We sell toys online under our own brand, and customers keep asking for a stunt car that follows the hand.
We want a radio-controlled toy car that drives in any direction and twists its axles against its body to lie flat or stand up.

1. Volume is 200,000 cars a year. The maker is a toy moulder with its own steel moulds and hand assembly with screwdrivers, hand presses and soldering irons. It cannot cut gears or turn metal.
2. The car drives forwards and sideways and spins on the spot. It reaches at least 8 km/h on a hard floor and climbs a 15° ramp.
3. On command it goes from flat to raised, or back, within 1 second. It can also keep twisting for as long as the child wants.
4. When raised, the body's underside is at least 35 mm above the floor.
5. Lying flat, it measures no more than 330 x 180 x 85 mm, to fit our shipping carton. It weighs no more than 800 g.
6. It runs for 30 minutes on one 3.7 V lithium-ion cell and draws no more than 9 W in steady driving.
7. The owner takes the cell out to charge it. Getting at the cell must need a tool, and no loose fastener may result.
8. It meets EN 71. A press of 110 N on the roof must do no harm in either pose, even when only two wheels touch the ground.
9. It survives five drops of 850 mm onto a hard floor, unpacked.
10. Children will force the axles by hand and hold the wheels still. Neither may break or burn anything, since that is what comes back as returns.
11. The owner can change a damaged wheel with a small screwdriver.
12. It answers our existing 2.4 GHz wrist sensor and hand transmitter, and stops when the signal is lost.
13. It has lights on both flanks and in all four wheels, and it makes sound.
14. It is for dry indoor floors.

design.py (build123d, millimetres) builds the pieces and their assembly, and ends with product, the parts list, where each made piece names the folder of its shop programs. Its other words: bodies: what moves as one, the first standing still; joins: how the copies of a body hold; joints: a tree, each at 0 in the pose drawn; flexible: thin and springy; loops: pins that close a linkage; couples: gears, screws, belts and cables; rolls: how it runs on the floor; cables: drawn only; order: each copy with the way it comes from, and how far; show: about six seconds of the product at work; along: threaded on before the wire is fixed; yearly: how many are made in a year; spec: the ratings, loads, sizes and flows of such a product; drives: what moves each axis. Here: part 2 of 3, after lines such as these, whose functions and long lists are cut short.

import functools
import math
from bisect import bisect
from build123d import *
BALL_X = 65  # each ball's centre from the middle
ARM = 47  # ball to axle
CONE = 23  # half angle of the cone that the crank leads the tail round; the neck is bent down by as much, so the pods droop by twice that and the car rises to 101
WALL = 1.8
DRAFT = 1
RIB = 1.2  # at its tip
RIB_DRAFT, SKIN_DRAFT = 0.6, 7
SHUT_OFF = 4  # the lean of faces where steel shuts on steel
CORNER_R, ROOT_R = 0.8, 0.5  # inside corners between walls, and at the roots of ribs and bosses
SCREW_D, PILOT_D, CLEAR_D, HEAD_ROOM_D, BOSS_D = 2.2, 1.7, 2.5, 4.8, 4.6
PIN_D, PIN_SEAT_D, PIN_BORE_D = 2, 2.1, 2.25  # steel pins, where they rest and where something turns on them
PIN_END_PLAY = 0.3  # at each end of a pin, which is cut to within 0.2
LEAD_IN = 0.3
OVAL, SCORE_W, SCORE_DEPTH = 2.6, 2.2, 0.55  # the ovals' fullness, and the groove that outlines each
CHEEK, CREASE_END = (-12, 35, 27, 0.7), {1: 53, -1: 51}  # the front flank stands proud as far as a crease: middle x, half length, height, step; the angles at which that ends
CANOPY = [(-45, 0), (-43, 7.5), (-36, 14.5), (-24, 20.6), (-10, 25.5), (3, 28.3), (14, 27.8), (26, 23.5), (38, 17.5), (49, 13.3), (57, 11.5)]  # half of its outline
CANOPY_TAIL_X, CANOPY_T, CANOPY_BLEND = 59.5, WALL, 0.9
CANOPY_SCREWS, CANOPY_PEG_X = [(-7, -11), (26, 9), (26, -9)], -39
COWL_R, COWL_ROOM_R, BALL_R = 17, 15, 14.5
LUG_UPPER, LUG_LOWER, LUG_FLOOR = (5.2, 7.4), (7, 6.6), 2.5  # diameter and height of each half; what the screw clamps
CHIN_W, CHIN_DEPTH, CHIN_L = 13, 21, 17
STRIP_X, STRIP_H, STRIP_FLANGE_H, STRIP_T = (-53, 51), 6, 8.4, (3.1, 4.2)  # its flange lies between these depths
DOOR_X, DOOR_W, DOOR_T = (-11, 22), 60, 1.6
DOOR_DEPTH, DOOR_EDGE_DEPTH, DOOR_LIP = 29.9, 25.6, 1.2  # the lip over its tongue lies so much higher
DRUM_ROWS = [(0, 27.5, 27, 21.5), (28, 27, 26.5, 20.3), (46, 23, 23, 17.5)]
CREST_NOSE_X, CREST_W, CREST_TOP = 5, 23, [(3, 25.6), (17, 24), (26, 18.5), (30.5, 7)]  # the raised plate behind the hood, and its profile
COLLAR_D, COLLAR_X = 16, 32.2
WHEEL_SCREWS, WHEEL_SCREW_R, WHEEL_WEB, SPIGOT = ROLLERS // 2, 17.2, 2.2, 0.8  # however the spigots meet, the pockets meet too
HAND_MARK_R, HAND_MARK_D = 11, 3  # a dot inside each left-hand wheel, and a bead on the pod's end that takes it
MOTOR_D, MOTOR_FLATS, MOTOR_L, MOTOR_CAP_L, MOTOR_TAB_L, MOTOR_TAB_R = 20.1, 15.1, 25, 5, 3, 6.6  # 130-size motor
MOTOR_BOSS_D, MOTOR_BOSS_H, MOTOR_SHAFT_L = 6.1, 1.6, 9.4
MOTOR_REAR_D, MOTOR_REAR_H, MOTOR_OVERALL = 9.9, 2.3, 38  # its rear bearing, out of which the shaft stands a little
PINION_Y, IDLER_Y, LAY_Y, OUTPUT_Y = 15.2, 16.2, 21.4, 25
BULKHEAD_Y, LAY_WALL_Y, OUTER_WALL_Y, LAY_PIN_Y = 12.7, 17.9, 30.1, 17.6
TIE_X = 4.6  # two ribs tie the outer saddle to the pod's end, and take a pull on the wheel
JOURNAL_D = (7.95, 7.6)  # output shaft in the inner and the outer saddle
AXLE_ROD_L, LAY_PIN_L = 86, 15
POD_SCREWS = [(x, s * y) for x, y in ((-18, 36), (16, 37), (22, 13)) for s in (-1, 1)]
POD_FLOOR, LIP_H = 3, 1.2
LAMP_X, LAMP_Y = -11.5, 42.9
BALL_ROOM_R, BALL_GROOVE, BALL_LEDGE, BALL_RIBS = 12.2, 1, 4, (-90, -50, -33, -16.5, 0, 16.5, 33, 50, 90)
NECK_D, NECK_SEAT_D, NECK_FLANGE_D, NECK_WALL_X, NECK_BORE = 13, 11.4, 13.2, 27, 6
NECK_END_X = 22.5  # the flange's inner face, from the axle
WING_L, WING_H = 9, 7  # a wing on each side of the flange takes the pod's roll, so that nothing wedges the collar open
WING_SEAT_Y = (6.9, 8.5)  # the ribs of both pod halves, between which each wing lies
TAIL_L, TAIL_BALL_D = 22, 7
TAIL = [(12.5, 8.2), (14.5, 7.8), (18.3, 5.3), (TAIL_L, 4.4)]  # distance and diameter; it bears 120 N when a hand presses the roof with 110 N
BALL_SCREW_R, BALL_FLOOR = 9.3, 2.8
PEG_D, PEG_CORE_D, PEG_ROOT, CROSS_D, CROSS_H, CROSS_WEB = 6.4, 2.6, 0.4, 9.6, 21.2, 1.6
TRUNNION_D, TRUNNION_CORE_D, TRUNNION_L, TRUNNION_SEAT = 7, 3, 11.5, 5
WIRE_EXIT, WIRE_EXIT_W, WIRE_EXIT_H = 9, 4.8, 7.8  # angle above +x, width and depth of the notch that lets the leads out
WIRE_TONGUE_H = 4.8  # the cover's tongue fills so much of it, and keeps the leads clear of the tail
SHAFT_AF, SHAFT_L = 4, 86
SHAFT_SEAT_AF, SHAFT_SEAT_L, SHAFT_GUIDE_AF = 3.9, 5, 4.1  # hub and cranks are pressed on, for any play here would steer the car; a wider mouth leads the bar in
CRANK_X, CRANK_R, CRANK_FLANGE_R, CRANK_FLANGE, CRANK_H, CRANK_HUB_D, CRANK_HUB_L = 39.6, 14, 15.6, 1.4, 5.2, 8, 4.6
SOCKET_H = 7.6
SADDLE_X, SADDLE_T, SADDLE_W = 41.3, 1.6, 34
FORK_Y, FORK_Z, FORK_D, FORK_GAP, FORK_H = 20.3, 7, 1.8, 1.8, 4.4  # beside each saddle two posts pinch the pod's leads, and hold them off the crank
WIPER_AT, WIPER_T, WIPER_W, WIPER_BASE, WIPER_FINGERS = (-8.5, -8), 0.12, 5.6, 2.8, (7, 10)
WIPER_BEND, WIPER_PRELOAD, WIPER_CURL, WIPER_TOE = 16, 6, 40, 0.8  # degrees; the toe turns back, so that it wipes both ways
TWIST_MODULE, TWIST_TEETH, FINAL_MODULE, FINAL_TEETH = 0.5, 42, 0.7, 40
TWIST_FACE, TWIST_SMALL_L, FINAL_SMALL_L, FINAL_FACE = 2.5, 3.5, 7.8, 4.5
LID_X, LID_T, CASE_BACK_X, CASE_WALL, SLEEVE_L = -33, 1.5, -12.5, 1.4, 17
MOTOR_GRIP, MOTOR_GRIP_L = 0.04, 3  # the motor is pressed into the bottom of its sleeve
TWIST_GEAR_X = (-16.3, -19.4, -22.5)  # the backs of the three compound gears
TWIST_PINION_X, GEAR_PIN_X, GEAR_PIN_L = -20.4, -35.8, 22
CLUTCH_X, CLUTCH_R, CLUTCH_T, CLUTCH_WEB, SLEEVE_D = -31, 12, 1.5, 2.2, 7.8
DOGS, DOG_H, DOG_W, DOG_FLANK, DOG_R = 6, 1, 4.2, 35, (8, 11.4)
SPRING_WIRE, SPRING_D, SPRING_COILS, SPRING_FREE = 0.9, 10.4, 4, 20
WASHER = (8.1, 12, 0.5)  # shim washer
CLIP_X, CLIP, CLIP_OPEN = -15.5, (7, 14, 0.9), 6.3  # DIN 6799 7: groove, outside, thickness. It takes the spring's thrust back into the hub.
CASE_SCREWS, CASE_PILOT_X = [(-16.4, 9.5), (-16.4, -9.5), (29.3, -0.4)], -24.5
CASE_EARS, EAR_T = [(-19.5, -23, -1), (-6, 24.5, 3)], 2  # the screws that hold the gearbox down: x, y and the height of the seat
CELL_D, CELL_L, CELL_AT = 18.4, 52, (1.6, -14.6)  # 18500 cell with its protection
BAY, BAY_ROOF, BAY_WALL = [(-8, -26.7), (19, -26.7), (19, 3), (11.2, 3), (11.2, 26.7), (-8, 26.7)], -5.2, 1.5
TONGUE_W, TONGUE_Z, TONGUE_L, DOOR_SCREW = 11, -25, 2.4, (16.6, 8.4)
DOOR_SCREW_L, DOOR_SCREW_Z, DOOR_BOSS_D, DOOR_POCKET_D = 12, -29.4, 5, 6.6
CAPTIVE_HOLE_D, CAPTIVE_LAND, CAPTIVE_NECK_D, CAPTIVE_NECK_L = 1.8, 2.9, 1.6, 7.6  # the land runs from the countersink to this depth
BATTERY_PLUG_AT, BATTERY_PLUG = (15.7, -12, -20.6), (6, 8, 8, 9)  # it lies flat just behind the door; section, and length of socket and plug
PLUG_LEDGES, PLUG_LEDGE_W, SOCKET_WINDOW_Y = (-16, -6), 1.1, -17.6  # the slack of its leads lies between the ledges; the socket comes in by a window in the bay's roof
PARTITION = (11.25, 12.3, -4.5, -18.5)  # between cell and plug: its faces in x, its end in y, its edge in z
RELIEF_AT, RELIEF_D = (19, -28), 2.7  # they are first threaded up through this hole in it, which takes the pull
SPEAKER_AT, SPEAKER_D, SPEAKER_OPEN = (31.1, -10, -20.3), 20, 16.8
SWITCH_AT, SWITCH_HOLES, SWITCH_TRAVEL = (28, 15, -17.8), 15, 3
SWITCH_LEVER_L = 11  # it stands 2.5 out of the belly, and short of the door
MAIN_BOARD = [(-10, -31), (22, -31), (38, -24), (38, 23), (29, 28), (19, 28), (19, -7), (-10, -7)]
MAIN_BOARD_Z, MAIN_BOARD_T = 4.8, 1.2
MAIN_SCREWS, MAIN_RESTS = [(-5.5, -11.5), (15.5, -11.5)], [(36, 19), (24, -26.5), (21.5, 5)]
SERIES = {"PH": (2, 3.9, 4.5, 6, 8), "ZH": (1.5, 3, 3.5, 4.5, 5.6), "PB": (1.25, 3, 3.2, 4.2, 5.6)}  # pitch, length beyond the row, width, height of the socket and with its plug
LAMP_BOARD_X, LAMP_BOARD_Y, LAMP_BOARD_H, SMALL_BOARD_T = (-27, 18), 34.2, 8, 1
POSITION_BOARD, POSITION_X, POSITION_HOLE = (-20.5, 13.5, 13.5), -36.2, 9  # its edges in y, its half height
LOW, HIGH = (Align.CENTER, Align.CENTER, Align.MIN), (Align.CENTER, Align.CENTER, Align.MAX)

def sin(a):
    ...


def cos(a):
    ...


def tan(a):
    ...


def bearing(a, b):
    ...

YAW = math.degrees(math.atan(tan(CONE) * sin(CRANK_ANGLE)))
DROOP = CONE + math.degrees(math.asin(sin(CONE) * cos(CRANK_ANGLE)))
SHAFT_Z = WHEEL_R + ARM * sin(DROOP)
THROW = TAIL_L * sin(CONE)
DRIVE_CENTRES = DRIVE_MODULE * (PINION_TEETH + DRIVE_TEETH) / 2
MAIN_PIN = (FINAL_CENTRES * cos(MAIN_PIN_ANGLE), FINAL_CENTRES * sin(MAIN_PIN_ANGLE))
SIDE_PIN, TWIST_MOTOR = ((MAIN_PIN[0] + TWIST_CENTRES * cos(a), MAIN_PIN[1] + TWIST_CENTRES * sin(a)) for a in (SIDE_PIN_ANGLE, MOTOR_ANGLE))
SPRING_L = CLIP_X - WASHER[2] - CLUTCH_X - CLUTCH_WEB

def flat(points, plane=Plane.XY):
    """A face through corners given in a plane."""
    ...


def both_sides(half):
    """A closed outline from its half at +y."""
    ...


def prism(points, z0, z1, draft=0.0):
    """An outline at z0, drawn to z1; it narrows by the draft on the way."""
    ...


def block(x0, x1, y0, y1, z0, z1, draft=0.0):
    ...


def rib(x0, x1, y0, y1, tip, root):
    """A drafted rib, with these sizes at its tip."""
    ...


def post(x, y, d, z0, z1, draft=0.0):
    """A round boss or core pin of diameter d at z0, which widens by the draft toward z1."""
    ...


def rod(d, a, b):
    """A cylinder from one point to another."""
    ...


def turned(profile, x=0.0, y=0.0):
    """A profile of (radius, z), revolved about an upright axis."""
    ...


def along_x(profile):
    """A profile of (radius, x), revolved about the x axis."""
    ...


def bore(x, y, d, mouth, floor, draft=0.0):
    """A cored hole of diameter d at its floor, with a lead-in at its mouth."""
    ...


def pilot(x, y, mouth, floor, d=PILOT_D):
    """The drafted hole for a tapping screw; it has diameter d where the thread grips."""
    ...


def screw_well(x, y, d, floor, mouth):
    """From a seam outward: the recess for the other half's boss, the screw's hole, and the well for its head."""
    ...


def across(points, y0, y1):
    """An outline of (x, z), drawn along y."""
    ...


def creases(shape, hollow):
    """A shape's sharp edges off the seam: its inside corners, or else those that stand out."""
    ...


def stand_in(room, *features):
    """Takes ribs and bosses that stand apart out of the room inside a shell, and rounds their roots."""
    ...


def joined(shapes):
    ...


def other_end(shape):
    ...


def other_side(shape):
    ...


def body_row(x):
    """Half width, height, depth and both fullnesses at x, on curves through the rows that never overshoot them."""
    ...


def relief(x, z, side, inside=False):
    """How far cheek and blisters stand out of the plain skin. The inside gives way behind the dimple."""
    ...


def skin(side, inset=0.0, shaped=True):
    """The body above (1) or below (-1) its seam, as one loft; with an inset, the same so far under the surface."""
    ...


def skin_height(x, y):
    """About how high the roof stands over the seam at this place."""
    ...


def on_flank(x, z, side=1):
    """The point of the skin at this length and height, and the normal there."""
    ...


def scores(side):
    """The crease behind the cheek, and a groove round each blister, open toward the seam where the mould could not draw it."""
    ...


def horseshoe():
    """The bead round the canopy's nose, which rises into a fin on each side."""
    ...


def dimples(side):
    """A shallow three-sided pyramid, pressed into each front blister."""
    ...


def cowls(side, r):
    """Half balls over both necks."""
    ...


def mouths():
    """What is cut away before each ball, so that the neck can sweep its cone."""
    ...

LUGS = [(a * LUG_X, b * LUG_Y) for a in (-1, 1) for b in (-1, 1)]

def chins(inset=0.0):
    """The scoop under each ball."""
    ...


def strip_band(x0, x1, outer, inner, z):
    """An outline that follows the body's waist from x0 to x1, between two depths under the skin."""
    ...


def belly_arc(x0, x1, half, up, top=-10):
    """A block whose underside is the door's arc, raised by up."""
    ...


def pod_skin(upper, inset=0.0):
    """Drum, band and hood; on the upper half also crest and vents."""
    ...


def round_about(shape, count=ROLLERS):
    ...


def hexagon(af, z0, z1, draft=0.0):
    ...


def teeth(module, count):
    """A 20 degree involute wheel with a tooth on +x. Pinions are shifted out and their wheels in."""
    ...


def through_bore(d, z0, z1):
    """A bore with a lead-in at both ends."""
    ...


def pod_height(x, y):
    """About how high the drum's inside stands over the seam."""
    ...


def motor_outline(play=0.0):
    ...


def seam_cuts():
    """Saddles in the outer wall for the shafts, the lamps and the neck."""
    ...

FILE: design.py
def pod_half(upper):
    """A shell with cradles for two motors and saddles for both gear trains, drawn above its seam."""
    c, top = DRIVE_CENTRES, 30
    walls = [rib(-2.2, c + 4.8, BULKHEAD_Y, BULKHEAD_Y + RIB, 0, top), rib(-c - 2.8, -c + 2, LAY_WALL_Y, LAY_WALL_Y + RIB, 0, top), rib(-c - 2.6, TIE_X + RIB + 1.6, OUTER_WALL_Y, OUTER_WALL_Y + RIB, 0, top)]
    ties = [rib(s * TIE_X - RIB * (s < 0), s * TIE_X + RIB * (s > 0), OUTER_WALL_Y + RIB / 2, 50, 0, top) for s in (-1, 1)]
    pin = (LAY_PIN_Y - PIN_END_PLAY, LAY_PIN_Y + LAY_PIN_L + PIN_END_PLAY)
    cradle, stops = rib(4, c + 9.2, 4.2, 4.2 + RIB, 3, top), []
    if not upper:  # with a stop at each end of the lay pin
        walls += [rib(-c - 9.2, -4, 4.2, 4.2 + RIB, 3, top), rib(-c - 9.2, -c - 5.6, BULKHEAD_Y - 0.1, BULKHEAD_Y + RIB, 0, top)]
        stops = [rib(-c - RIB / 2, -c + RIB / 2, pin[0] - 0.8, LAY_WALL_Y + RIB / 2, 0, top), rib(-c - RIB / 2, -c + RIB / 2, OUTER_WALL_Y + RIB / 2, pin[1] + RIB, 0, top)]
    can = Solid.extrude(Plane((c, -MOTOR_L / 2, 0), x_dir=(0, 0, 1), z_dir=(0, 1, 0)) * motor_outline(0.05).faces()[0], (0, MOTOR_L, 0))
    saddles = [can, rod(MOTOR_BOSS_D + 0.1, (c, 0, 0), (c, PINION_Y, 0)), rod(PIN_SEAT_D, (0, 0, 0), (0, PINION_Y, 0)), rod(PIN_SEAT_D, (-c, pin[0], 0), (-c, pin[1], 0)), rod(JOURNAL_D[0] + 0.25, (0, OUTPUT_Y, 0), (0, OUTER_WALL_Y + 2 * RIB, 0))]
    lamp = rib(LAMP_X - 3, LAMP_X + 3, LAMP_Y - 0.2 - RIB, LAMP_Y - 0.2, 1.2, top)  # behind the lamp's flange, clear of its leads
    wing_seat = rib(NECK_END_X + 0.2, COLLAR_X, *WING_SEAT_Y, WING_H / 2 - 0.04, top)
    bosses = [post(x, y, BOSS_D - 0.2 if upper else HEAD_ROOM_D + 2.3, 0, top, RIB_DRAFT) for x, y in POD_SCREWS]
    with BuildPart() as room:
        add(pod_skin(upper, WALL))
        add(block(-40, NECK_WALL_X, -50, 50, 0, top, DRAFT), mode=Mode.INTERSECT)
        fillet(creases(room.part, False).filter_by(lambda edge: abs(edge.center().Y) > LAMP_Y), CORNER_R)  # the end walls
        add([cradle, other_end(cradle)], mode=Mode.SUBTRACT)
        fillet(creases(room.part, False).filter_by(lambda edge: abs(edge.center().Y) < CREST_W / 2 + 2), ROOT_R)  # the cradles and the crest
        free = bosses[:4] if upper else bosses[2:4]  # the others run into the wall or the band's step
        stand_in(room, *walls, *map(other_end, walls), *free)
        stand_in(room, *ties, *map(other_end, ties))
        add([*stops, *map(other_end, stops), *(boss for boss in bosses if boss not in free), lamp, other_side(lamp), wing_seat, other_side(wing_seat)], mode=Mode.SUBTRACT)
        add(along_x([(0, NECK_WALL_X - 4), (NECK_FLANGE_D / 2 + 0.2, NECK_WALL_X - 4), (NECK_FLANGE_D / 2 + 0.2, NECK_WALL_X - 0.15), (0, NECK_WALL_X + 0.05)]))
    with BuildPart() as half:
        add(pod_skin(upper))
        add(room.part, mode=Mode.SUBTRACT)
        if upper:  # the bosses' ends enter the lower half and locate it
            add([post(x, y, BOSS_D - 0.2, -SPIGOT, 0) for x, y in POD_SCREWS])
            add(post(HAND_MARK_R, DRUM_ROWS[-1][0], HAND_MARK_D, 4, 0, DRAFT))  # left-hand wheels go on this end
            add([pilot(x, y, -SPIGOT, pod_height(x, y) - 1.5) for x, y in POD_SCREWS], mode=Mode.SUBTRACT)
        else:
            add([screw_well(x, y, HEAD_ROOM_D, POD_FLOOR, top) for x, y in POD_SCREWS], mode=Mode.SUBTRACT)
        add([*saddles, *map(other_end, saddles), *seam_cuts()], mode=Mode.SUBTRACT)
    return half.part


def make_pod_top():
    return pod_half(True)


def make_pod_bottom():
    with BuildPart() as half:
        add(pod_half(False))
        mirror(about=Plane.XY, mode=Mode.REPLACE)
    return half.part


# ---- Neck. The ball's halves are drawn on their seam: y is the car's up.
TAIL_WAY = Vector(cos(CONE), -sin(CONE))
BALL_SCREW = tuple(TAIL_WAY * BALL_SCREW_R)[:2]


def ball_openings(with_exit):
    """Slots for the two pegs, the bore of the neck and the notch for the leads."""
    half, reach = PEG_D / 2 + 0.3, BALL_R + 4
    fan = [(half * cos(180), 0), (-half, reach), (reach * 1.2 * sin(CONE), reach * 1.2 * cos(CONE)), (reach * sin(2 * CONE) + half * cos(2 * CONE), reach * cos(2 * CONE) - half * sin(2 * CONE)), (half * cos(2 * CONE), -half * sin(2 * CONE))]
    slot = prism(fan, 0, half, SHUT_OFF)
    notch = block(7.6, reach, -WIRE_EXIT_W / 2, WIRE_EXIT_W / 2, 0, WIRE_EXIT_H, SHUT_OFF).rotate(Axis.Z, WIRE_EXIT)
    neck = along_x([(0, -10), (NECK_BORE / 2, -10), (NECK_BORE / 2, NECK_END_X - ARM + 0.4), (NECK_BORE / 2 + 0.8, NECK_END_X - ARM - 0.4), (0, NECK_END_X - ARM - 0.8)])
    return [slot, other_end(slot), neck, *[notch] * with_exit]


def wire_tongue():
    half = WIRE_EXIT_W / 2 - 0.15
    return block(BALL_ROOM_R + 0.1, BALL_R + 1, -half, half, 0, -WIRE_TONGUE_H, SHUT_OFF).rotate(Axis.Z, WIRE_EXIT) & Solid.make_sphere(BALL_R).rotate(Axis.Z, 180)


def ball_half(threaded):
    collar, flange, end = COLLAR_X - ARM + 0.15, NECK_WALL_X - ARM - 0.1, NECK_END_X - ARM
    with BuildPart() as grooves:  # between ribs that run from the neck toward the equator
        for a, b in zip(BALL_RIBS, BALL_RIBS[1:]):
            rim = lambda turn, gap: [(-BALL_R * cos(t), BALL_R * sin(t) * sin(turn) + gap) for t in (30, 48, 66, 84, 100)]
            with BuildSketch(Plane.XY.offset(BALL_LEDGE)):
                with BuildLine():
                    near, far = Spline(rim(a, 0.45)), Spline(rim(b, -0.45))
                    Line(near @ 0, far @ 0)
                    Line(near @ 1, far @ 1)
                make_face()
            extrude(amount=BALL_R + 1)
        Sphere(BALL_R - BALL_GROOVE, rotation=(0, 90, 0), mode=Mode.SUBTRACT)
        add(along_x([(0, -1), (NECK_D, -1 - NECK_D / tan(39)), (0, -1 - NECK_D / tan(39))]), mode=Mode.SUBTRACT)
    with BuildPart() as room:
        Sphere(BALL_ROOM_R, rotation=(0, 0, 180))
        add([post(0, 0, TRUNNION_D + 2.8, TRUNNION_L - TRUNNION_SEAT, BALL_R, DRAFT), post(*BALL_SCREW, BOSS_D - 0.2 if threaded else HEAD_ROOM_D + 1.8, 0, BALL_R, RIB_DRAFT)], mode=Mode.SUBTRACT)
    with BuildPart() as half:
        Sphere(BALL_R, rotation=(0, 0, 180))
        add(grooves.part, mode=Mode.SUBTRACT)
        add(along_x([(0, -BALL_ROOM_R + 2), (NECK_D / 2, -BALL_ROOM_R + 2), (NECK_D / 2, collar + 0.1), (0, collar)]))
        add(along_x([(0, collar + 1), (NECK_SEAT_D / 2, collar + 1), (NECK_SEAT_D / 2, flange - 0.5), (0, flange - 0.5)]))
        add(along_x([(0, flange + 0.1), (NECK_FLANGE_D / 2, flange - 0.1), (NECK_FLANGE_D / 2, end), (0, end - 0.2)]))
        add(block(end + 0.1, flange - 0.7, -WING_H / 2, WING_H / 2, 0, WING_L, RIB_DRAFT))
        add(along_x([(0, TAIL[0][0]), *((d / 2, x) for x, d in TAIL), (0, TAIL_L)]).rotate(Axis.Z, -CONE))
        add(Solid.make_sphere(TAIL_BALL_D / 2).rotate(Axis.Z, -CONE).translate(TAIL_WAY * TAIL_L))
        split(bisect_by=Plane.XY)
        add(room.part, mode=Mode.SUBTRACT)
        add([*ball_openings(threaded), bore(0, 0, TRUNNION_D + 0.2, TRUNNION_L - TRUNNION_SEAT, TRUNNION_L + 0.15)], mode=Mode.SUBTRACT)
        if threaded:
            add(post(*BALL_SCREW, BOSS_D - 0.2, -SPIGOT, 0))
            add(pilot(*BALL_SCREW, -SPIGOT, 8.5), mode=Mode.SUBTRACT)
        else:
            add(screw_well(*BALL_SCREW, HEAD_ROOM_D - 0.2, BALL_FLOOR, BALL_R), mode=Mode.SUBTRACT)
            add(wire_tongue())
    return half.part


def make_ball_half():
    return ball_half(True)


def make_ball_cover():
    with BuildPart() as half:
        add(ball_half(False))
        mirror(about=Plane.XY, mode=Mode.REPLACE)
    return half.part


def trunnion_cores(beyond=0.0):
    return [post(0, 0, TRUNNION_CORE_D, CROSS_D / 2, TRUNNION_L + beyond, DRAFT).rotate(Axis.X, a) for a in (-90, 90)]


def make_cross():
    """Turns on the shells' pegs and carries the ball on its trunnions, so that the pod swings but can't spin."""
    with BuildPart() as cross:
        add(turned(both_sides([(0, CROSS_H / 2), (CROSS_D / 2 - 0.15, CROSS_H / 2), (CROSS_D / 2, 0)])))
        Cylinder(TRUNNION_D / 2, 2 * TRUNNION_L, rotation=(90, 0, 0))
        chamfer([cross.edges().sort_by(Axis.Y)[k] for k in (0, -1)], LEAD_IN)
        add([bore(0, 0, PEG_D + 0.1, s * CROSS_H / 2, s * CROSS_WEB / 2, RIB_DRAFT) for s in (-1, 1)], mode=Mode.SUBTRACT)
        add(trunnion_cores(), mode=Mode.SUBTRACT)
    return cross.part


# ---- Twist drive. Gearbox pieces are drawn with z along the car's x.
def make_twist_shaft():
    with BuildPart() as bar:
        with BuildSketch():
            RegularPolygon(SHAFT_AF / 2, 6, major_radius=False)
        extrude(amount=SHAFT_L / 2, both=True)
    return bar.part


def shaft_seat(far, mouth):
    """The hexagon that grips the bar at its far end, and is wider toward its mouth."""
    step = math.copysign(1, mouth - far)
    grip, guide = far + step * SHAFT_SEAT_L, far + step * (SHAFT_SEAT_L + 0.4)
    return [hexagon(SHAFT_SEAT_AF, far, grip), hexagon(SHAFT_SEAT_AF, grip, guide, -math.degrees(math.atan((SHAFT_GUIDE_AF - SHAFT_SEAT_AF) / 0.8))), hexagon(SHAFT_GUIDE_AF, guide, mouth, -RIB_DRAFT),
            post(0, 0, SHAFT_AF, mouth - step * 0.7, mouth, 40)]


def make_crank():
    """A cup that runs in the shells' saddles, with its smooth back toward the ball and the leads; its off-centre socket takes the ball's tail."""
    floor, socket, (x, y) = CRANK_H - WALL, TAIL_BALL_D + 0.15, WIPER_AT
    with BuildPart() as crank:
        with BuildSketch(Plane.XZ) as section:
            Polygon((0, -CRANK_HUB_L), (CRANK_HUB_D / 2 - 0.1, -CRANK_HUB_L), (CRANK_HUB_D / 2, floor), (CRANK_R - WALL - 0.1, floor), (CRANK_R - WALL, 0), (CRANK_FLANGE_R, 0), (CRANK_FLANGE_R, CRANK_FLANGE),
                    (CRANK_R, CRANK_FLANGE), (CRANK_R, CRANK_H), (0, CRANK_H), align=None)
            fillet(section.vertices().group_by(Axis.Y)[-1].sort_by(Axis.X)[-1], 1.2)
        revolve(axis=Axis.Z)
        add([turned([(0, 0), (socket / 2 + 1.3, 0), (socket / 2 + 1.4, floor), (socket / 2 + 1.3, SOCKET_H - 0.5), (socket / 2 + 0.9, SOCKET_H), (0, SOCKET_H)], THROW), post(x, y, BOSS_D - 0.2, 0, floor, DRAFT)])
        add([rib(x + s * (WIPER_W / 2 + 0.55) - 0.5, x + s * (WIPER_W / 2 + 0.55) + 0.5, y - 0.5, y + 2.5, -0.8, floor if s > 0 else 0.5) for s in (-1, 1)])  # they keep the wiper straight
        add([bore(THROW, 0, socket, SOCKET_H, CRANK_FLANGE), post(THROW, 0, socket, SOCKET_H - 0.7, SOCKET_H, 35), pilot(x, y, 0, CRANK_H), *shaft_seat(SHAFT_L / 2 - CRANK_X, -CRANK_HUB_L)], mode=Mode.SUBTRACT)
    return crank.part


WIPER_GAP = CRANK_X + POSITION_X - SMALL_BOARD_T
WIPER_RADIUS, WIPER_FINGER_W = 0.8, 1.4
WIPER_FINGER_L = (WIPER_GAP + 0.04 - WIPER_T - (2 * WIPER_RADIUS + WIPER_T) * (1 - cos(WIPER_BEND))) / sin(WIPER_BEND)
WIPER_ROOT = WIPER_BASE + 0.6  # where the fingers' bend starts
WIPER_TOUCH = WIPER_AT[1] + WIPER_ROOT + (2 * WIPER_RADIUS + WIPER_T) * sin(WIPER_BEND) + WIPER_FINGER_L * cos(WIPER_BEND)  # how far beside the line of the crank's throw they touch


def make_wiper():
    """Two fingers that bridge the position board's tracks. They are set 0.9 high: more than the crank's float of 0.3 and all tolerances. Its origin is its screw."""
    with BuildPart() as wiper:
        with BuildSketch():
            Rectangle(WIPER_W, 2 * WIPER_BASE)
            Circle(CLEAR_D / 2, mode=Mode.SUBTRACT)
        extrude(amount=WIPER_T)
        for finger in WIPER_FINGERS:
            with BuildSketch(Plane.YZ.offset(finger + WIPER_AT[0])):
                with BuildLine():
                    ends = []
                    for z in (0, WIPER_T):
                        root = Line((WIPER_BASE, z), (WIPER_ROOT, z))
                        arm = PolarLine(JernArc(root @ 1, root % 1, WIPER_RADIUS + WIPER_T - z, WIPER_BEND) @ 1, WIPER_FINGER_L, WIPER_BEND)
                        toe = PolarLine(JernArc(arm @ 1, arm % 1, WIPER_RADIUS + z, -WIPER_CURL) @ 1, WIPER_TOE, WIPER_BEND - WIPER_CURL)
                        ends.append((root @ 0, toe @ 1))
                    for a, b in zip(*ends):
                        Line(a, b)
                make_face()
            extrude(amount=WIPER_FINGER_W / 2, both=True)
    return wiper.part


def dogs(play=0.0):
    """Ramps on the clutch's face, standing on z = 0."""
    half, run = DOG_W / 2 + play, DOG_H / tan(DOG_FLANK)
    one = Solid.extrude(flat([(-half, 0), (half, 0), (half - run, DOG_H + play), (run - half, DOG_H + play)], Plane.YZ.offset(DOG_R[0] - 4 * play)), (DOG_R[1] - DOG_R[0] + 8 * play, 0, 0))
    return round_about(one, DOGS)


def make_clutch_hub():
    """Pressed onto the shaft, against the front crank. Its sleeve is the gearbox's journal, and carries wheel, spring and clip, so that no thrust reaches the gearbox."""
    front, back, groove = CRANK_HUB_L - CRANK_X - CLUTCH_X, CASE_BACK_X + 0.2 - CLUTCH_X, CLIP_X + CLIP[2] - CLUTCH_X
    hollow = [(DOG_R[0] - 0.4, 0), (DOG_R[0] - 1, -0.5), (SLEEVE_D / 2 + 1, -0.5), (SLEEVE_D / 2 + back * tan(RIB_DRAFT), 0)]  # inside the dogs: room for the wheel's gate scar
    with BuildPart() as hub:
        with BuildSketch(Plane.XZ):
            Polygon((0, front), (SLEEVE_D / 2 - LEAD_IN, front), (SLEEVE_D / 2, front + LEAD_IN), (SLEEVE_D / 2, -CLUTCH_T), (CLUTCH_R, -CLUTCH_T), (CLUTCH_R, 0), *hollow,
                    (SLEEVE_D / 2 + 0.04, groove - CLIP[2] - 0.05), (CLIP[0] / 2, groove - CLIP[2] - 0.05), (CLIP[0] / 2, groove), (SLEEVE_D / 2 + 0.02, groove), (SLEEVE_D / 2, back - LEAD_IN), (SLEEVE_D / 2 - LEAD_IN, back), (0, back), align=None)
        revolve(axis=Axis.Z)
        add(dogs())
        add(shaft_seat(front, back), mode=Mode.SUBTRACT)
    return hub.part


def make_clutch_wheel():
    """The last gear. It slides back against the spring and rides over the dogs when the pods are forced."""
    with BuildPart() as wheel:
        extrude(teeth(FINAL_MODULE, FINAL_TEETH), FINAL_FACE, (0, 0, 1))
        add(turned([(0, CLUTCH_WEB), (SPRING_D / 2 + 0.2, CLUTCH_WEB), (SPRING_D / 2 + 0.3, FINAL_FACE), (0, FINAL_FACE)]), mode=Mode.SUBTRACT)
        add(turned([(SPRING_D / 2 + 1.6, CLUTCH_WEB), (CLUTCH_R - 1, CLUTCH_WEB), (CLUTCH_R - 0.8, FINAL_FACE), (SPRING_D / 2 + 1.5, FINAL_FACE)]), mode=Mode.SUBTRACT)
        add([through_bore(SLEEVE_D + 0.6, 0, CLUTCH_WEB), *dogs(0.03)], mode=Mode.SUBTRACT)
    return wheel.part


def make_clutch_spring():
    with BuildPart() as spring:
        Cylinder(SPRING_D / 2, SPRING_L, align=LOW)
        Cylinder(SPRING_D / 2 - SPRING_WIRE, SPRING_L, align=LOW, mode=Mode.SUBTRACT)
    return spring.part


LOBES = [((0, 0), FINAL_MODULE * FINAL_TEETH / 2 + 1.1), *((pin, TWIST_MODULE * TWIST_TEETH / 2 + 1) for pin in (MAIN_PIN, SIDE_PIN)), (TWIST_MOTOR, 4.4)]


def lobes(grow, z0, z1, draft=0.0):
    """The room round the gears, grown by so much."""
    return joined([post(x, y, 2 * (r + grow), z0, z1, draft) for (x, y), r in LOBES])


def motor_pocket(play, z0, z1, draft):
    flats = block(-MOTOR_D, MOTOR_D, -MOTOR_FLATS / 2 - play, MOTOR_FLATS / 2 + play, z0, z1, -draft)
    return (post(0, 0, MOTOR_D + 2 * play, z0, z1, draft) & flats).translate((*TWIST_MOTOR, 0))


def ear_holes(reach=EAR_T):
    return [rod(CLEAR_D, (y, z - 0.3, x), (y, z + reach + 0.3, x)) for x, y, z in CASE_EARS]


def make_gearbox_case():
    back, floor = CASE_BACK_X, CASE_BACK_X - LID_T
    (x0, y0, z0), (x1, y1, z1) = CASE_EARS
    with BuildPart() as room:
        add(lobes(0, floor, LID_X, RIB_DRAFT))
        fillet(room.faces().sort_by(Axis.Z)[-1].edges(), CORNER_R)
        stand_in(room, post(*MAIN_PIN, BOSS_D, TWIST_GEAR_X[0] + 0.2, back, DRAFT), post(*SIDE_PIN, BOSS_D - 0.6, TWIST_GEAR_X[1] + 0.2, back, RIB_DRAFT))
    with BuildPart() as seat:  # its corner clears the rounded edge of the motor's can
        add(motor_pocket(-MOTOR_GRIP, back, back + MOTOR_GRIP_L, 0))
        fillet(seat.faces().sort_by(Axis.Z)[0].edges(), CORNER_R)
    with BuildPart() as case:
        add(lobes(CASE_WALL, LID_X, back, RIB_DRAFT))
        add([post(x, y, BOSS_D - 0.3, LID_X, back, RIB_DRAFT) for x, y in CASE_SCREWS])
        add([rib(LOBES[0][1] + 0.5, math.hypot(x, y), -1.6, 1.6, LID_X, back).rotate(Axis.Z, bearing((0, 0), (x, y))) for x, y in CASE_SCREWS[:2]])
        add([block(y0 - 3.4, -LOBES[0][1], z0 + 0.04, z0 + EAR_T - 0.04, x0 - 3.4, back, -RIB_DRAFT), rib(y1 - 3.4, y1 + 3.4, z1 + 0.04, z1 + EAR_T - 0.04, x1 + 3.4, back - 0.5)])
        fillet(creases(case.part, True), CORNER_R)
        add([motor_pocket(CASE_WALL + 0.1, back + SLEEVE_L, back, RIB_DRAFT), motor_pocket(CASE_WALL + 0.1 + SLEEVE_L * tan(RIB_DRAFT), back, floor, -DRAFT)])
        add([room.part, seat.part, motor_pocket(-MOTOR_GRIP, back + MOTOR_GRIP_L, back + SLEEVE_L, DRAFT)], mode=Mode.SUBTRACT)
        add([bore(*pin, PIN_SEAT_D, TWIST_GEAR_X[k] + 0.2, GEAR_PIN_X + GEAR_PIN_L + PIN_END_PLAY, RIB_DRAFT) for k, pin in enumerate((MAIN_PIN, SIDE_PIN))], mode=Mode.SUBTRACT)
        add([bore(0, 0, SLEEVE_D + 0.2, floor, back), post(*TWIST_MOTOR, MOTOR_BOSS_D + 0.6, floor, back), *ear_holes()], mode=Mode.SUBTRACT)
        add([hole for x, y in CASE_SCREWS for hole in (pilot(x, y, LID_X, CASE_PILOT_X), post(x, y, PIN_D, CASE_PILOT_X + 1.5, back, RIB_DRAFT))], mode=Mode.SUBTRACT)
    return case.part


def make_gearbox_lid():
    face, spacer = LID_X - LID_T, TWIST_GEAR_X[1] - TWIST_FACE - TWIST_SMALL_L - 0.2
    with BuildPart() as lid:
        add(lobes(CASE_WALL, LID_X, face))
        add(lobes(0.1, LID_X, LID_X + LIP_H) - lobes(-1, LID_X, LID_X + LIP_H))  # the lip that locates it
        add([post(x, y, BOSS_D + 0.5, POSITION_X - SMALL_BOARD_T * (x > 0), LID_X, DRAFT) for x, y in CASE_SCREWS])
        add([block(LOBES[0][1] - 2, math.hypot(x, y), -BOSS_D / 2, BOSS_D / 2, LID_X, face - 1, DRAFT).rotate(Axis.Z, bearing((0, 0), (x, y))) for x, y in CASE_SCREWS[:2]])  # webs to the two bosses that stand off
        add([post(*pin, BOSS_D - 0.4, GEAR_PIN_X - PIN_END_PLAY - 1, face) for pin in (MAIN_PIN, SIDE_PIN)])
        add([post(*SIDE_PIN, BOSS_D - 0.6, spacer, LID_X, RIB_DRAFT), post(POSITION_BOARD[1] - 3, 0, 3, POSITION_X, face)])
        add([bore(*MAIN_PIN, PIN_SEAT_D, LID_X, GEAR_PIN_X - PIN_END_PLAY), bore(*SIDE_PIN, PIN_SEAT_D, spacer, GEAR_PIN_X - PIN_END_PLAY, RIB_DRAFT), bore(0, 0, SLEEVE_D + 0.2, LID_X, face)], mode=Mode.SUBTRACT)
        add([post(x, y, CLEAR_D, LID_X, face - 4) for x, y in CASE_SCREWS], mode=Mode.SUBTRACT)
    return lid.part

# ---- Body shells
def strip_notches(side, reach=3.0):
    one = Solid.extrude(Face(strip_band(STRIP_X[0] - 0.1, STRIP_X[1] + 0.1, -reach, STRIP_T[0] + 0.4, -side)), (0, 0, side * (STRIP_H / 2 + 1.05)))
    return [one, other_side(one)]


def pegs(side):
    """A hollow peg for each cross."""
    tip, floor = CROSS_WEB / 2 + 0.15, COWL_ROOM_R - 0.3 if side > 0 else CHIN_DEPTH - 2.5
    root = PEG_D / 2 + 0.1
    section = [(0, floor), (PEG_CORE_D / 2 - 0.1, floor), (PEG_CORE_D / 2 + 0.1, tip), (PEG_D / 2 - 0.9, tip), (PEG_D / 2 - 0.05, tip + 1.4), (root, BALL_R - 0.2), (root + PEG_ROOT, BALL_R + 0.2),
               (root + PEG_ROOT + 0.1, CHIN_DEPTH), (0, CHIN_DEPTH)]
    peg = turned([(r, side * z) for r, z in section], BALL_X)
    return [peg, other_end(peg)]


def shared_ribs(side):
    """What both shells carry: a saddle for each crank, and slotted ribs for the lamp boards."""
    saddle = rib(SADDLE_X, SADDLE_X + SADDLE_T, -SADDLE_W / 2, SADDLE_W / 2 + (side < 0), 0, side * 30) - rod(2 * CRANK_R + 0.2, (CRANK_X, 0, 0), (BALL_X, 0, 0))
    slot = block(LAMP_BOARD_X[0] - 0.2, LAMP_BOARD_X[1] + 0.2, LAMP_BOARD_Y - 0.1, LAMP_BOARD_Y + SMALL_BOARD_T + 0.1, side * (LAMP_BOARD_H / 2 + 0.15), -side, -DRAFT)
    flange = Solid.extrude(Face(strip_band(*STRIP_X, -3, STRIP_T[1] + 0.1, -side)), (0, 0, side * (STRIP_FLANGE_H / 2 + 1.1)))
    ribs = [rib(x - 1.2, x + 1.2, LAMP_BOARD_Y - 1.3, 50, 0, side * 26) - slot - flange for x in LAMP_BOARD_X]
    return [saddle, other_end(saddle), *ribs, *map(other_side, ribs)]


def forks(side):
    """The lower shell's two posts with a web between them, or the upper shell's rib that shuts the leads in."""
    x, reach, top = SADDLE_X + SADDLE_T / 2, (FORK_GAP + FORK_D) / 2, FORK_Z + FORK_H / 2
    if side > 0:
        one = rib(x - RIB / 2, x + RIB / 2, SADDLE_W / 2 - 1, FORK_Y + reach + FORK_D / 2, top + 0.2, 30)
    else:
        posts = [turned([(0, top), (FORK_D / 2 - LEAD_IN, top), (FORK_D / 2, top - 0.5), (FORK_D / 2 + 0.4, -30), (0, -30)], x, FORK_Y + s * reach) for s in (-1, 1)]
        one = joined([rib(x - RIB / 2, x + RIB / 2, FORK_Y - reach, FORK_Y + reach, FORK_Z - 1.5, -30), *posts])
    return [one, other_end(one)]


def canopy_seats():
    """Where each canopy screw stands, and how high the end of its boss lies."""
    return [(x, y, round(skin_height(x, y) - 5.6, 1)) for x, y in CANOPY_SCREWS]


def gate_land():
    """The middle of a small flat at the widest place of the far flank, where the upper shell is gated"""
    return Vector(CHEEK[0], on_flank(CHEEK[0], STRIP_H / 2)[0].Y + 0.2, STRIP_H / 2 + 0.7)


def make_upper_shell():
    (d, high), land = LUG_UPPER, gate_land()
    stop, tip = CASE_BACK_X + MOTOR_L + MOTOR_REAR_H + 0.2, TWIST_MOTOR[1] + PIN_D / 2 + 0.6
    motor_stop = rib(stop, stop + SADDLE_T, TWIST_MOTOR[0] - 3, TWIST_MOTOR[0] + 3, tip, 30)  # behind the twist motor's rear bearing, with a lead-in
    motor_stop -= across([(stop - 0.5, tip + 2.6), (stop - 0.5, tip), (stop + 0.8, tip)], TWIST_MOTOR[0] - 4, TWIST_MOTOR[0] + 4)
    cups = [post(x, y, BOSS_D + 2.9, z - 1.5, 30, DRAFT) for x, y, z in canopy_seats()]
    with BuildPart() as room:
        add([skin(1, WALL), *cowls(1, COWL_ROOM_R)])
        stand_in(room, *shared_ribs(1), *cups, motor_stop)
        add([*pegs(1), *forks(1)], mode=Mode.SUBTRACT)
    lugs = [turned([(0, -SPIGOT), (BOSS_D / 2 - 0.1, -SPIGOT), (BOSS_D / 2 - 0.1, 0), (d / 2, 0), (d / 2 - 0.1, high - 0.7), (d / 2 - 0.8, high), (0, high)], x, y) + block(x - 1.4, x + 1.4, y * 0.68, y, 0, high - 0.8, DRAFT) for x, y in LUGS]
    pilots = [pilot(x, y, -SPIGOT, high - 1.2) for x, y in LUGS]
    sockets = [post(x, y, BOSS_D + 0.1, z, 32, DRAFT) + post(x, y, CLEAR_D, z - 2, z) for x, y, z in canopy_seats()]
    with BuildPart() as shell:
        add([skin(1), horseshoe(), *cowls(1, COWL_R), *lugs, block(land.X - 2, land.X + 2, land.Y - 1.2, land.Y, land.Z - 1.5, land.Z + 0.7)])
        add(room.part, mode=Mode.SUBTRACT)
        add([*scores(1), *dimples(1), *mouths(), *strip_notches(1), *pilots, *sockets, post(CANOPY_PEG_X, 0, 3.1, skin_height(CANOPY_PEG_X, 0) - 3.5, 30)], mode=Mode.SUBTRACT)
    return shell.part


def bay(grow):
    """The cell's bay with the pocket for its plug, grown by so much."""
    outline = [(x + grow * a, y + grow * b) for (x, y), (a, b) in zip(BAY, ((-1, -1), (1, -1), (1, 1), (1, 1), (1, 1), (-1, 1)))]
    return prism(outline, BAY_ROOF + grow, -DOOR_DEPTH - 1, -RIB_DRAFT)


def tongue_slot():
    """The window in the bay's front wall, on whose sill the door's tongue rests."""
    return block(DOOR_X[0] - 0.4, BAY[0][0] + 0.1, -TONGUE_W / 2 - 0.2, TONGUE_W / 2 + 0.2, TONGUE_Z, 0, -SHUT_OFF)


DOOR_FRONT_X, DOOR_SEAT_Z = BAY[0][0] - 0.1, DOOR_SCREW_Z + CAPTIVE_NECK_L
SWITCH_SCREWS = [(SWITCH_AT[0], SWITCH_AT[1] + s * SWITCH_HOLES / 2) for s in (-1, 1)]


def door_boss(grow=0.0):
    """The pocket for the door's boss, and the screw's hole above it; or the walls round them."""
    pocket = post(*DOOR_SCREW, DOOR_POCKET_D + 2 * grow, DOOR_SEAT_Z + grow, -DOOR_DEPTH - 1, DRAFT)
    floor = DOOR_SCREW_Z + DOOR_SCREW_L + 0.8
    return [pocket, post(*DOOR_SCREW, PILOT_D + 2 * grow, floor + grow, DOOR_SEAT_Z, DRAFT) if grow else pilot(*DOOR_SCREW, DOOR_SEAT_Z, floor)]


def socket_window():
    return block(PARTITION[1] + 0.15, BAY[1][0] - 0.05, BAY[1][1] + 0.1, SOCKET_WINDOW_Y, BAY_ROOF + BAY_WALL + 0.5, BAY_ROOF - CORNER_R - 0.2)


def make_lower_shell():
    d, deep = LUG_LOWER
    (sx, sy, sz), (wx, wy, wz), roof = SPEAKER_AT, SWITCH_AT, BAY_ROOF + BAY_WALL
    # Screw bosses: x, y, top, and the floor of the hole
    bosses = [*((x, y, z, roof - 0.5 if x > BAY[0][0] else z - 16) for x, y, z in CASE_EARS), *((x, y, MAIN_BOARD_Z, roof - 0.5) for x, y in MAIN_SCREWS), *((x, y, wz, wz - 5.2) for x, y in SWITCH_SCREWS)]
    speaker_ring = post(sx, sy, SPEAKER_D + 2.6, sz + 2.2, -30, DRAFT) - turned([(0, sz + 3), (SPEAKER_D / 2 + 0.1, sz + 3), (SPEAKER_D / 2 + 0.05, sz), (SPEAKER_OPEN / 2, sz), (SPEAKER_OPEN / 2 - 0.2, -30), (0, -30)], sx, sy)
    rests = [rib(x - 2, x + 2, y - RIB / 2, y + RIB / 2, MAIN_BOARD_Z, -30) for x, y in MAIN_RESTS]
    braces = [rib(-80, 80, -RIB / 2, RIB / 2, 1.5 - COWL_ROOM_R, -30), *(rib(x - RIB / 2, x + RIB / 2, -CHIN_W, CHIN_W, -COWL_ROOM_R, -30) for x in (-BALL_X, BALL_X))]  # they steady the pegs in the chins
    posts = [post(x, y, BOSS_D - 0.3, z, roof - 0.2 if z > 0 else -30, RIB_DRAFT) for x, y, z, _ in bosses]
    with BuildPart() as room:
        add([skin(-1, WALL), *cowls(-1, COWL_ROOM_R), *(pocket.cut(*braces) for pocket in chins(1.6))])
        stand_in(room, bay(BAY_WALL), *shared_ribs(-1))
        stand_in(room, *posts, *rests[:2])
        add([*pegs(-1), speaker_ring, *door_boss(BAY_WALL), rests[2], *forks(-1)], mode=Mode.SUBTRACT)
    frame = belly_arc(*DOOR_X, DOOR_W / 2, DOOR_T) + belly_arc(DOOR_X[0], DOOR_FRONT_X - 0.15, DOOR_W / 2, DOOR_LIP)
    holes = [*(pilot(x, y, z, floor) for x, y, z, floor in bosses), *door_boss(), *(screw_well(x, y, HEAD_ROOM_D - 0.3, -LUG_FLOOR, -deep - 3) for x, y in LUGS)]
    grille = [block(sx + 3 * k - 0.8, sx + 3 * k + 0.8, sy - half, sy + half, sz - 0.2, -30) for k in range(-2, 3) for half in [math.sqrt((SPEAKER_OPEN / 2 - 0.6) ** 2 - (3 * abs(k) + 0.8) ** 2)]]
    lever_slot = block(wx - 2, wx + 2, wy - 2 - SWITCH_TRAVEL / 2, wy + 2 + SWITCH_TRAVEL / 2, wz - 1, -30)
    with BuildPart() as cell_room:
        add(bay(0))
        fillet(creases(cell_room.part, False).filter_by(lambda edge: edge.center().Z > -DOOR_DEPTH), CORNER_R)
        add([tongue_slot(), socket_window()])
    with BuildPart() as shell:
        add([skin(-1), *cowls(-1, COWL_R), *chins(), frame, *(post(x, y, d, 0, -deep, -DRAFT) for x, y in LUGS)])
        add(room.part, mode=Mode.SUBTRACT)
        add([tall & block(-60, 60, -40, 40, 0, 10) for tall in posts + rests + forks(-1) if tall.bounding_box().max.Z > 0.1])  # what stands above the seam
        add([*scores(-1), *dimples(-1), *mouths(), *strip_notches(-1), cell_room.part, *holes, *grille, lever_slot], mode=Mode.SUBTRACT)
        add(rib(*PARTITION[:2], BAY[0][1] - 0.5, *PARTITION[2:], BAY_ROOF + 0.5))
        x, _, z = BATTERY_PLUG_AT
        ledge = BATTERY_PLUG[0] / 2 - PLUG_LEDGE_W
        add([rib(a, b, y - RIB / 2, y + RIB / 2, z + BATTERY_PLUG[1] / 2, BAY_ROOF + 0.5) for y in PLUG_LEDGES for a, b in ((PARTITION[1] - 0.3, x - ledge), (x + ledge, BAY[1][0] + 0.5))])
    return shell.part


def make_canopy():
    edge = [(x, y) for x, y in CANOPY[:0:-1]] + [(x, -y) for x, y in CANOPY]
    with BuildPart() as canopy:
        with BuildSketch(Plane.XY.offset(8)):
            with BuildLine():
                Spline(edge)
                ThreePointArc(edge[-1], (CANOPY_TAIL_X, 0), edge[0])
            make_face()
        extrude(amount=30)
        add(skin(1, -CANOPY_T - 0.1, False), mode=Mode.INTERSECT)
        fillet(canopy.faces().sort_by(Axis.Z)[-1].edges(), CANOPY_BLEND)
        pins = [*(post(x, y, BOSS_D - 0.2, z, 30, DRAFT) for x, y, z in canopy_seats()), post(CANOPY_PEG_X, 0, 3, skin_height(CANOPY_PEG_X, 0) - 2.6, 30)]
        add(skin(1, -0.1, False).cut(*pins), mode=Mode.SUBTRACT)
        add([pilot(x, y, z, z + 5.7) for x, y, z in canopy_seats()], mode=Mode.SUBTRACT)
    return canopy.part


def make_light_strip():
    """The same piece serves both sides, turned over."""
    lean = STRIP_FLANGE_H / 2 * tan(DRAFT)
    with BuildPart() as strip:
        add(Solid.make_loft([strip_band(*STRIP_X, 0, STRIP_T[0] + 0.5, 0), strip_band(*STRIP_X, STRIP_H / 2 * tan(SKIN_DRAFT), STRIP_T[0] + 0.5, STRIP_H / 2)], ruled=True))
        add(Solid.make_loft([strip_band(STRIP_X[0] + 1, STRIP_X[1] - 1, STRIP_T[0] - lean, STRIP_T[1], 0), strip_band(STRIP_X[0] + 1.1, STRIP_X[1] - 1.1, STRIP_T[0], STRIP_T[1] - lean, STRIP_FLANGE_H / 2)], ruled=True))
        crease, half = CHEEK[0] + CHEEK[1], SCORE_W / 2
        waist = lambda x, depth: Vector(x, body_row(x)[0] + relief(x, 0, 1) - depth)
        vee = flat([waist(crease, SCORE_DEPTH), waist(crease + 2 * half, -SCORE_DEPTH), waist(crease - 2 * half, -SCORE_DEPTH)])
        add(Solid.extrude(vee, (0, -STRIP_H * tan(SKIN_DRAFT), STRIP_H)), mode=Mode.SUBTRACT)  # the shells' crease runs on across it
        mirror(about=Plane.XY)
    return strip.part


def tongue_flanks():
    """The door's tongue lies between these sides, which lean as the mould's step under it does."""
    return block(-DOOR_W, DOOR_X[1], -TONGUE_W / 2, TONGUE_W / 2, TONGUE_Z + 1.5, -2 * DOOR_DEPTH, -SHUT_OFF)


def make_battery_door():
    front = DOOR_FRONT_X
    with BuildPart() as door:
        add(belly_arc(front, DOOR_X[1], DOOR_W / 2 - 0.2, 0, -20) - belly_arc(front - 2, DOOR_X[1] + 2, DOOR_W, DOOR_T, -15))
        tongue = [(front + 0.3, -DOOR_DEPTH + 1), (front + 1.9, -DOOR_DEPTH + 1), (front + 1.8, TONGUE_Z + 1.5), (front - TONGUE_L + 0.4, TONGUE_Z + 1.5), (front - TONGUE_L, TONGUE_Z + 1.2), (front - TONGUE_L, TONGUE_Z + 0.4), (front - TONGUE_L + 0.5, TONGUE_Z + 0.05), (front + 0.2, TONGUE_Z + 0.05)]
        add(across(tongue, -TONGUE_W, TONGUE_W) & tongue_flanks())
        rest = CELL_AT[1] - CELL_D / 2 - 0.05  # ribs that keep the cell up
        add([rib(CELL_AT[0] - 4, CELL_AT[0] + 4, y - RIB / 2, y + RIB / 2, rest, -DOOR_DEPTH + 2.2) for y in (-16, 16)])
        add(post(*DOOR_SCREW, DOOR_BOSS_D, DOOR_SEAT_Z, -DOOR_DEPTH + 1, DRAFT))
        hole = [(0, -1), (2.3, -1), (2.3, 0), (2.2, 0), (CAPTIVE_HOLE_D / 2, 2.2 - CAPTIVE_HOLE_D / 2), (CAPTIVE_HOLE_D / 2, CAPTIVE_LAND), (CLEAR_D / 2, CAPTIVE_LAND), (CLEAR_D / 2 + 0.1, CAPTIVE_NECK_L), (0, CAPTIVE_NECK_L)]
        add(turned([(r, DOOR_SCREW_Z + z) for r, z in hole], *DOOR_SCREW), mode=Mode.SUBTRACT)
    return door.part


# ---- Boards, bare
def make_main_board():
    with BuildPart() as board:
        with BuildSketch() as outline:
            Polygon(*MAIN_BOARD, align=None)
            fillet(outline.vertices(), 1)
            with Locations(*MAIN_SCREWS):
                Circle(CLEAR_D / 2, mode=Mode.SUBTRACT)
            with Locations(RELIEF_AT):
                Circle(RELIEF_D / 2, mode=Mode.SUBTRACT)
        extrude(amount=MAIN_BOARD_T)
    return board.part


def make_lamp_board():
    with BuildPart() as board:
        Box(LAMP_BOARD_X[1] - LAMP_BOARD_X[0], LAMP_BOARD_H, SMALL_BOARD_T, align=LOW)
    return board.part


def make_position_board():
    """Seen from the crank: its x is the car's -y."""
    y0, y1, half = POSITION_BOARD
    with BuildPart() as board:
        with BuildSketch():
            with Locations((-(y0 + y1) / 2, 0)):
                RectangleRounded(y1 - y0, 2 * half, 1)
            Circle(POSITION_HOLE / 2, mode=Mode.SUBTRACT)
            with Locations(*[(-y, z) for y, z in CASE_SCREWS[:2]]):
                Circle(CLEAR_D / 2, mode=Mode.SUBTRACT)
        extrude(amount=SMALL_BOARD_T)
    return board.part


# ---- Bought parts
def make_screw(d, length):
    """Pan-head tapping screw with a cross recess."""
    head, high = 0.95 * d, 0.83 * d
    with BuildPart() as screw:
        with BuildSketch(Plane.XZ):
            Polygon((0, -length), (0.1 * d, -length), (d / 2, 0.8 * d - length), (d / 2, 0), (head, 0), (head, 0.58 * high), (0.67 * head, high), (0, high), align=None)
        revolve(axis=Axis.Z)
        with Locations((0, 0, high)), PolarLocations(0, 2, angular_range=180):
            Box(d, 0.2 * d, 0.9 * d, mode=Mode.SUBTRACT)
    return screw.part


def make_door_screw():
    with BuildPart() as screw:
        with BuildSketch(Plane.XZ):
            Polygon((0, -DOOR_SCREW_L), (0.5, -DOOR_SCREW_L), (SCREW_D / 2, 0.8 - DOOR_SCREW_L), (SCREW_D / 2, -CAPTIVE_NECK_L), (CAPTIVE_NECK_D / 2, 0.3 - CAPTIVE_NECK_L), (CAPTIVE_NECK_D / 2, CAPTIVE_NECK_D / 2 - 2.2), (2.2, 0), (0, 0), align=None)
        revolve(axis=Axis.Z)
        with PolarLocations(0, 2, angular_range=180):
            Box(SCREW_D, 0.45, 1.6, mode=Mode.SUBTRACT)
    return screw.part


def make_pin(length):
    with BuildPart() as pin:
        Cylinder(PIN_D / 2, length, align=LOW)
        chamfer(pin.edges().filter_by(GeomType.CIRCLE), 0.2)
    return pin.part


def make_thrust_washer():
    with BuildPart() as washer:
        Cylinder(WASHER[1] / 2, WASHER[2], align=LOW)
        Cylinder(WASHER[0] / 2, WASHER[2], align=LOW, mode=Mode.SUBTRACT)
    return washer.part


def make_clutch_clip():
    """It is open toward +x."""
    groove, outside, thick = CLIP
    with BuildPart() as clip:
        with BuildSketch():
            Circle(outside / 2)
            Circle(groove / 2, mode=Mode.SUBTRACT)
            Polygon(*both_sides([(0, 0.42 * groove), (CLIP_OPEN, 0.44 * groove), (CLIP_OPEN, outside / 2), (outside, outside / 2)])[::-1], align=None, mode=Mode.SUBTRACT)
        extrude(amount=thick)
    return clip.part


def make_motor():
    with BuildPart() as motor:
        extrude(motor_outline().faces()[0], MOTOR_L - MOTOR_CAP_L, (0, 0, -1))
        fillet(motor.faces().sort_by(Axis.Z)[-1].edges(), 0.9)
        extrude(motor_outline(-0.1).faces()[0].translate((0, 0, -MOTOR_L)), MOTOR_CAP_L, (0, 0, 1))  # plastic end cap
        Cylinder(MOTOR_BOSS_D / 2, MOTOR_BOSS_H, align=LOW)
        Cylinder(PIN_D / 2 + 0.02, 2 * MOTOR_BOSS_H + 2, mode=Mode.SUBTRACT)
        with Locations((0, 0, -MOTOR_L)):
            Cylinder(MOTOR_REAR_D / 2, MOTOR_REAR_H, align=HIGH)  # rear bearing
            Cylinder(PIN_D / 2, MOTOR_OVERALL - MOTOR_SHAFT_L - MOTOR_L, align=HIGH)  # the shaft's end, drawn with the can
        with Locations((-MOTOR_TAB_R, 0, -MOTOR_L), (MOTOR_TAB_R, 0, -MOTOR_L)):
            Box(0.4, 2, MOTOR_TAB_L, align=HIGH)  # terminals
    return motor.part


def make_motor_shaft():
    with BuildPart() as shaft:
        with Locations((0, 0, -MOTOR_BOSS_H - 0.9)):
            Cylinder(PIN_D / 2, MOTOR_SHAFT_L + MOTOR_BOSS_H + 0.9, align=LOW)
        chamfer(shaft.edges().group_by(Axis.Z)[-1], 0.2)
    return shaft.part


def make_wheel_lamp():
    with BuildPart() as lamp:
        Cylinder(2.5, 8.6, align=LOW)
        fillet(lamp.edges().sort_by(Axis.Z)[-1], 2.4)
        Cylinder(2.9, 1, align=LOW)
        Box(3, 0.5, 4, align=HIGH)  # its two leads
    return lamp.part


def make_cell():
    with BuildPart() as cell:
        Cylinder(CELL_D / 2, CELL_L)
        fillet(cell.edges().filter_by(GeomType.CIRCLE), 1)
    return cell.part


def make_battery_plug(cell_side):
    """One half of the latching two-way plug on the cell's lead."""
    wide, long, socket_l, plug_l = BATTERY_PLUG
    with BuildPart() as plug:
        if cell_side:
            Box(wide, long, plug_l, align=LOW)
            Box(wide - 2, long - 2, 5, align=HIGH)
            with Locations((0, long / 2 + 0.5, 0)):
                Box(2.4, 1, 7)  # latch
        else:
            Box(wide, long, socket_l, align=HIGH)
            Box(wide - 2, long - 2, 5, align=HIGH, mode=Mode.SUBTRACT)
    return plug.part


def make_socket(series, ways):
    pitch, more, wide, high, _ = SERIES[series]
    long = pitch * (ways - 1) + more
    with BuildPart() as socket:
        Box(long, wide, high, align=LOW)
        with Locations((0, 0, 1.5)):
            Box(long - 1, wide - 1, high, align=LOW, mode=Mode.SUBTRACT)
            with Locations((0, -wide / 2, 0)):
                Box(1, 2, high, align=LOW, mode=Mode.SUBTRACT)  # keyway
    return socket.part


def make_plug(series, ways):
    pitch, more, wide, high, mated = SERIES[series]
    long = pitch * (ways - 1) + more
    with BuildPart() as plug:
        with Locations((0, 0, 1.5)):
            Box(long - 1, wide - 1, high - 1.5, align=LOW)
            with Locations((0, 0.5 - wide / 2, 0)):
                Box(1, 1, high - 1.5, align=LOW)  # key
        with Locations((0, 0, high)):
            Box(long, wide - 0.6, mated - high, align=LOW)
    return plug.part


def make_speaker():
    with BuildPart() as speaker:
        with BuildSketch(Plane.XZ):  # rim, cone, basket and magnet
            Polygon((0, -1), (3.6, -1.4), (SPEAKER_OPEN / 2, -0.4), (SPEAKER_OPEN / 2, 0), (SPEAKER_D / 2, 0), (SPEAKER_D / 2, -1), (8.1, -1), (7.5, -2.5), (5, -2.5), (5, -4), (0, -4), align=None)
        revolve(axis=Axis.Z)
        with Locations((0, -6.2, -2.5)):
            Box(3.8, 1.7, 0.7, align=HIGH)  # solder pads
    return speaker.part


def make_switch_body():
    with BuildPart() as switch:
        with BuildSketch():
            Rectangle(SWITCH_HOLES + 4.5, 5.6)
            with GridLocations(SWITCH_HOLES, 0, 2, 1):
                Circle(CLEAR_D / 2 - 0.05, mode=Mode.SUBTRACT)
        extrude(amount=0.4)
        Box(10.4, 5.6, 5, align=LOW)
        Box(3.1 + SWITCH_TRAVEL, 3.1, 2, align=LOW, mode=Mode.SUBTRACT)
        with Locations((0, 0, 5)), GridLocations(3, 0, 3, 1):
            Box(0.5, 1.5, 2.5, align=LOW)  # solder tags
    return switch.part


def make_switch_lever():
    with BuildPart() as lever:
        with Locations((-SWITCH_TRAVEL / 2, 0, 1.95)):
            Box(3, 3, SWITCH_LEVER_L + 1.95, align=HIGH)
    return lever.part


# ---- Where every copy stands, what it moves with, and when it goes in
PLACES, BODIES, JOINS, JOINTS, COUPLES, LOOPS, DRIVES, ROLLS = {}, {"body": []}, [], [], [], [], [], []


def put(piece, place, body="body"):
    """Notes one more copy of a piece, and gives its name."""
    PLACES.setdefault(piece, []).append(place)
    BODIES.setdefault(body, []).append(name := f"{piece}-{len(PLACES[piece])}")
    return name


def spot(frame, *point):
    return [round(v, 4) for v in (frame * Pos(*point)).position]


def way(frame, *direction):
    return [round(v, 6) for v in (frame * Pos(*direction)).position - frame.position]


def step(copies, frame, direction, travel):
    return {"put": [copies] if isinstance(copies, str) else list(copies), "from": way(frame, *direction), "travel": travel}


def hinge(name, on, frame, **more):
    """A body of that name turns about the frame's z."""
    JOINTS.append({"name": name, "type": "hinge", "on": on, "moves": name, "at": spot(frame, 0, 0, 0), "axis": way(frame, 0, 0, 1), **more})


def meshed(turn, count, other_count, toward):
    """How a gear must be turned to mesh with one that stands at this turn, and sees it in that direction."""
    return toward + 180 - (180 - count * (toward - turn)) / other_count


UP, DOWN, OVER = (0, 0, 1), (0, 0, -1), Rot(180, 0, 0)
BODY = Pos(0, 0, SHAFT_Z)
ALONG = BODY * Location(Plane.YZ)  # z along the twist shaft
SWIVELS = [BODY * Rot(0, 0, 180 * k) * Pos(-BALL_X, 0, 0) * Rot(0, 0, YAW * (1 - 2 * k)) for k in range(2)]
ENDS = [swivel * Rot(0, -DROOP, 0) for swivel in SWIVELS]
PODS = [end * Pos(-ARM, 0, 0) for end in ENDS]
# Each wheel: its name, its pod, and the side of the pod that it is on
WHEELS = [("front left", 0, -1), ("front right", 0, 1), ("rear right", 1, -1), ("rear left", 1, 1)]
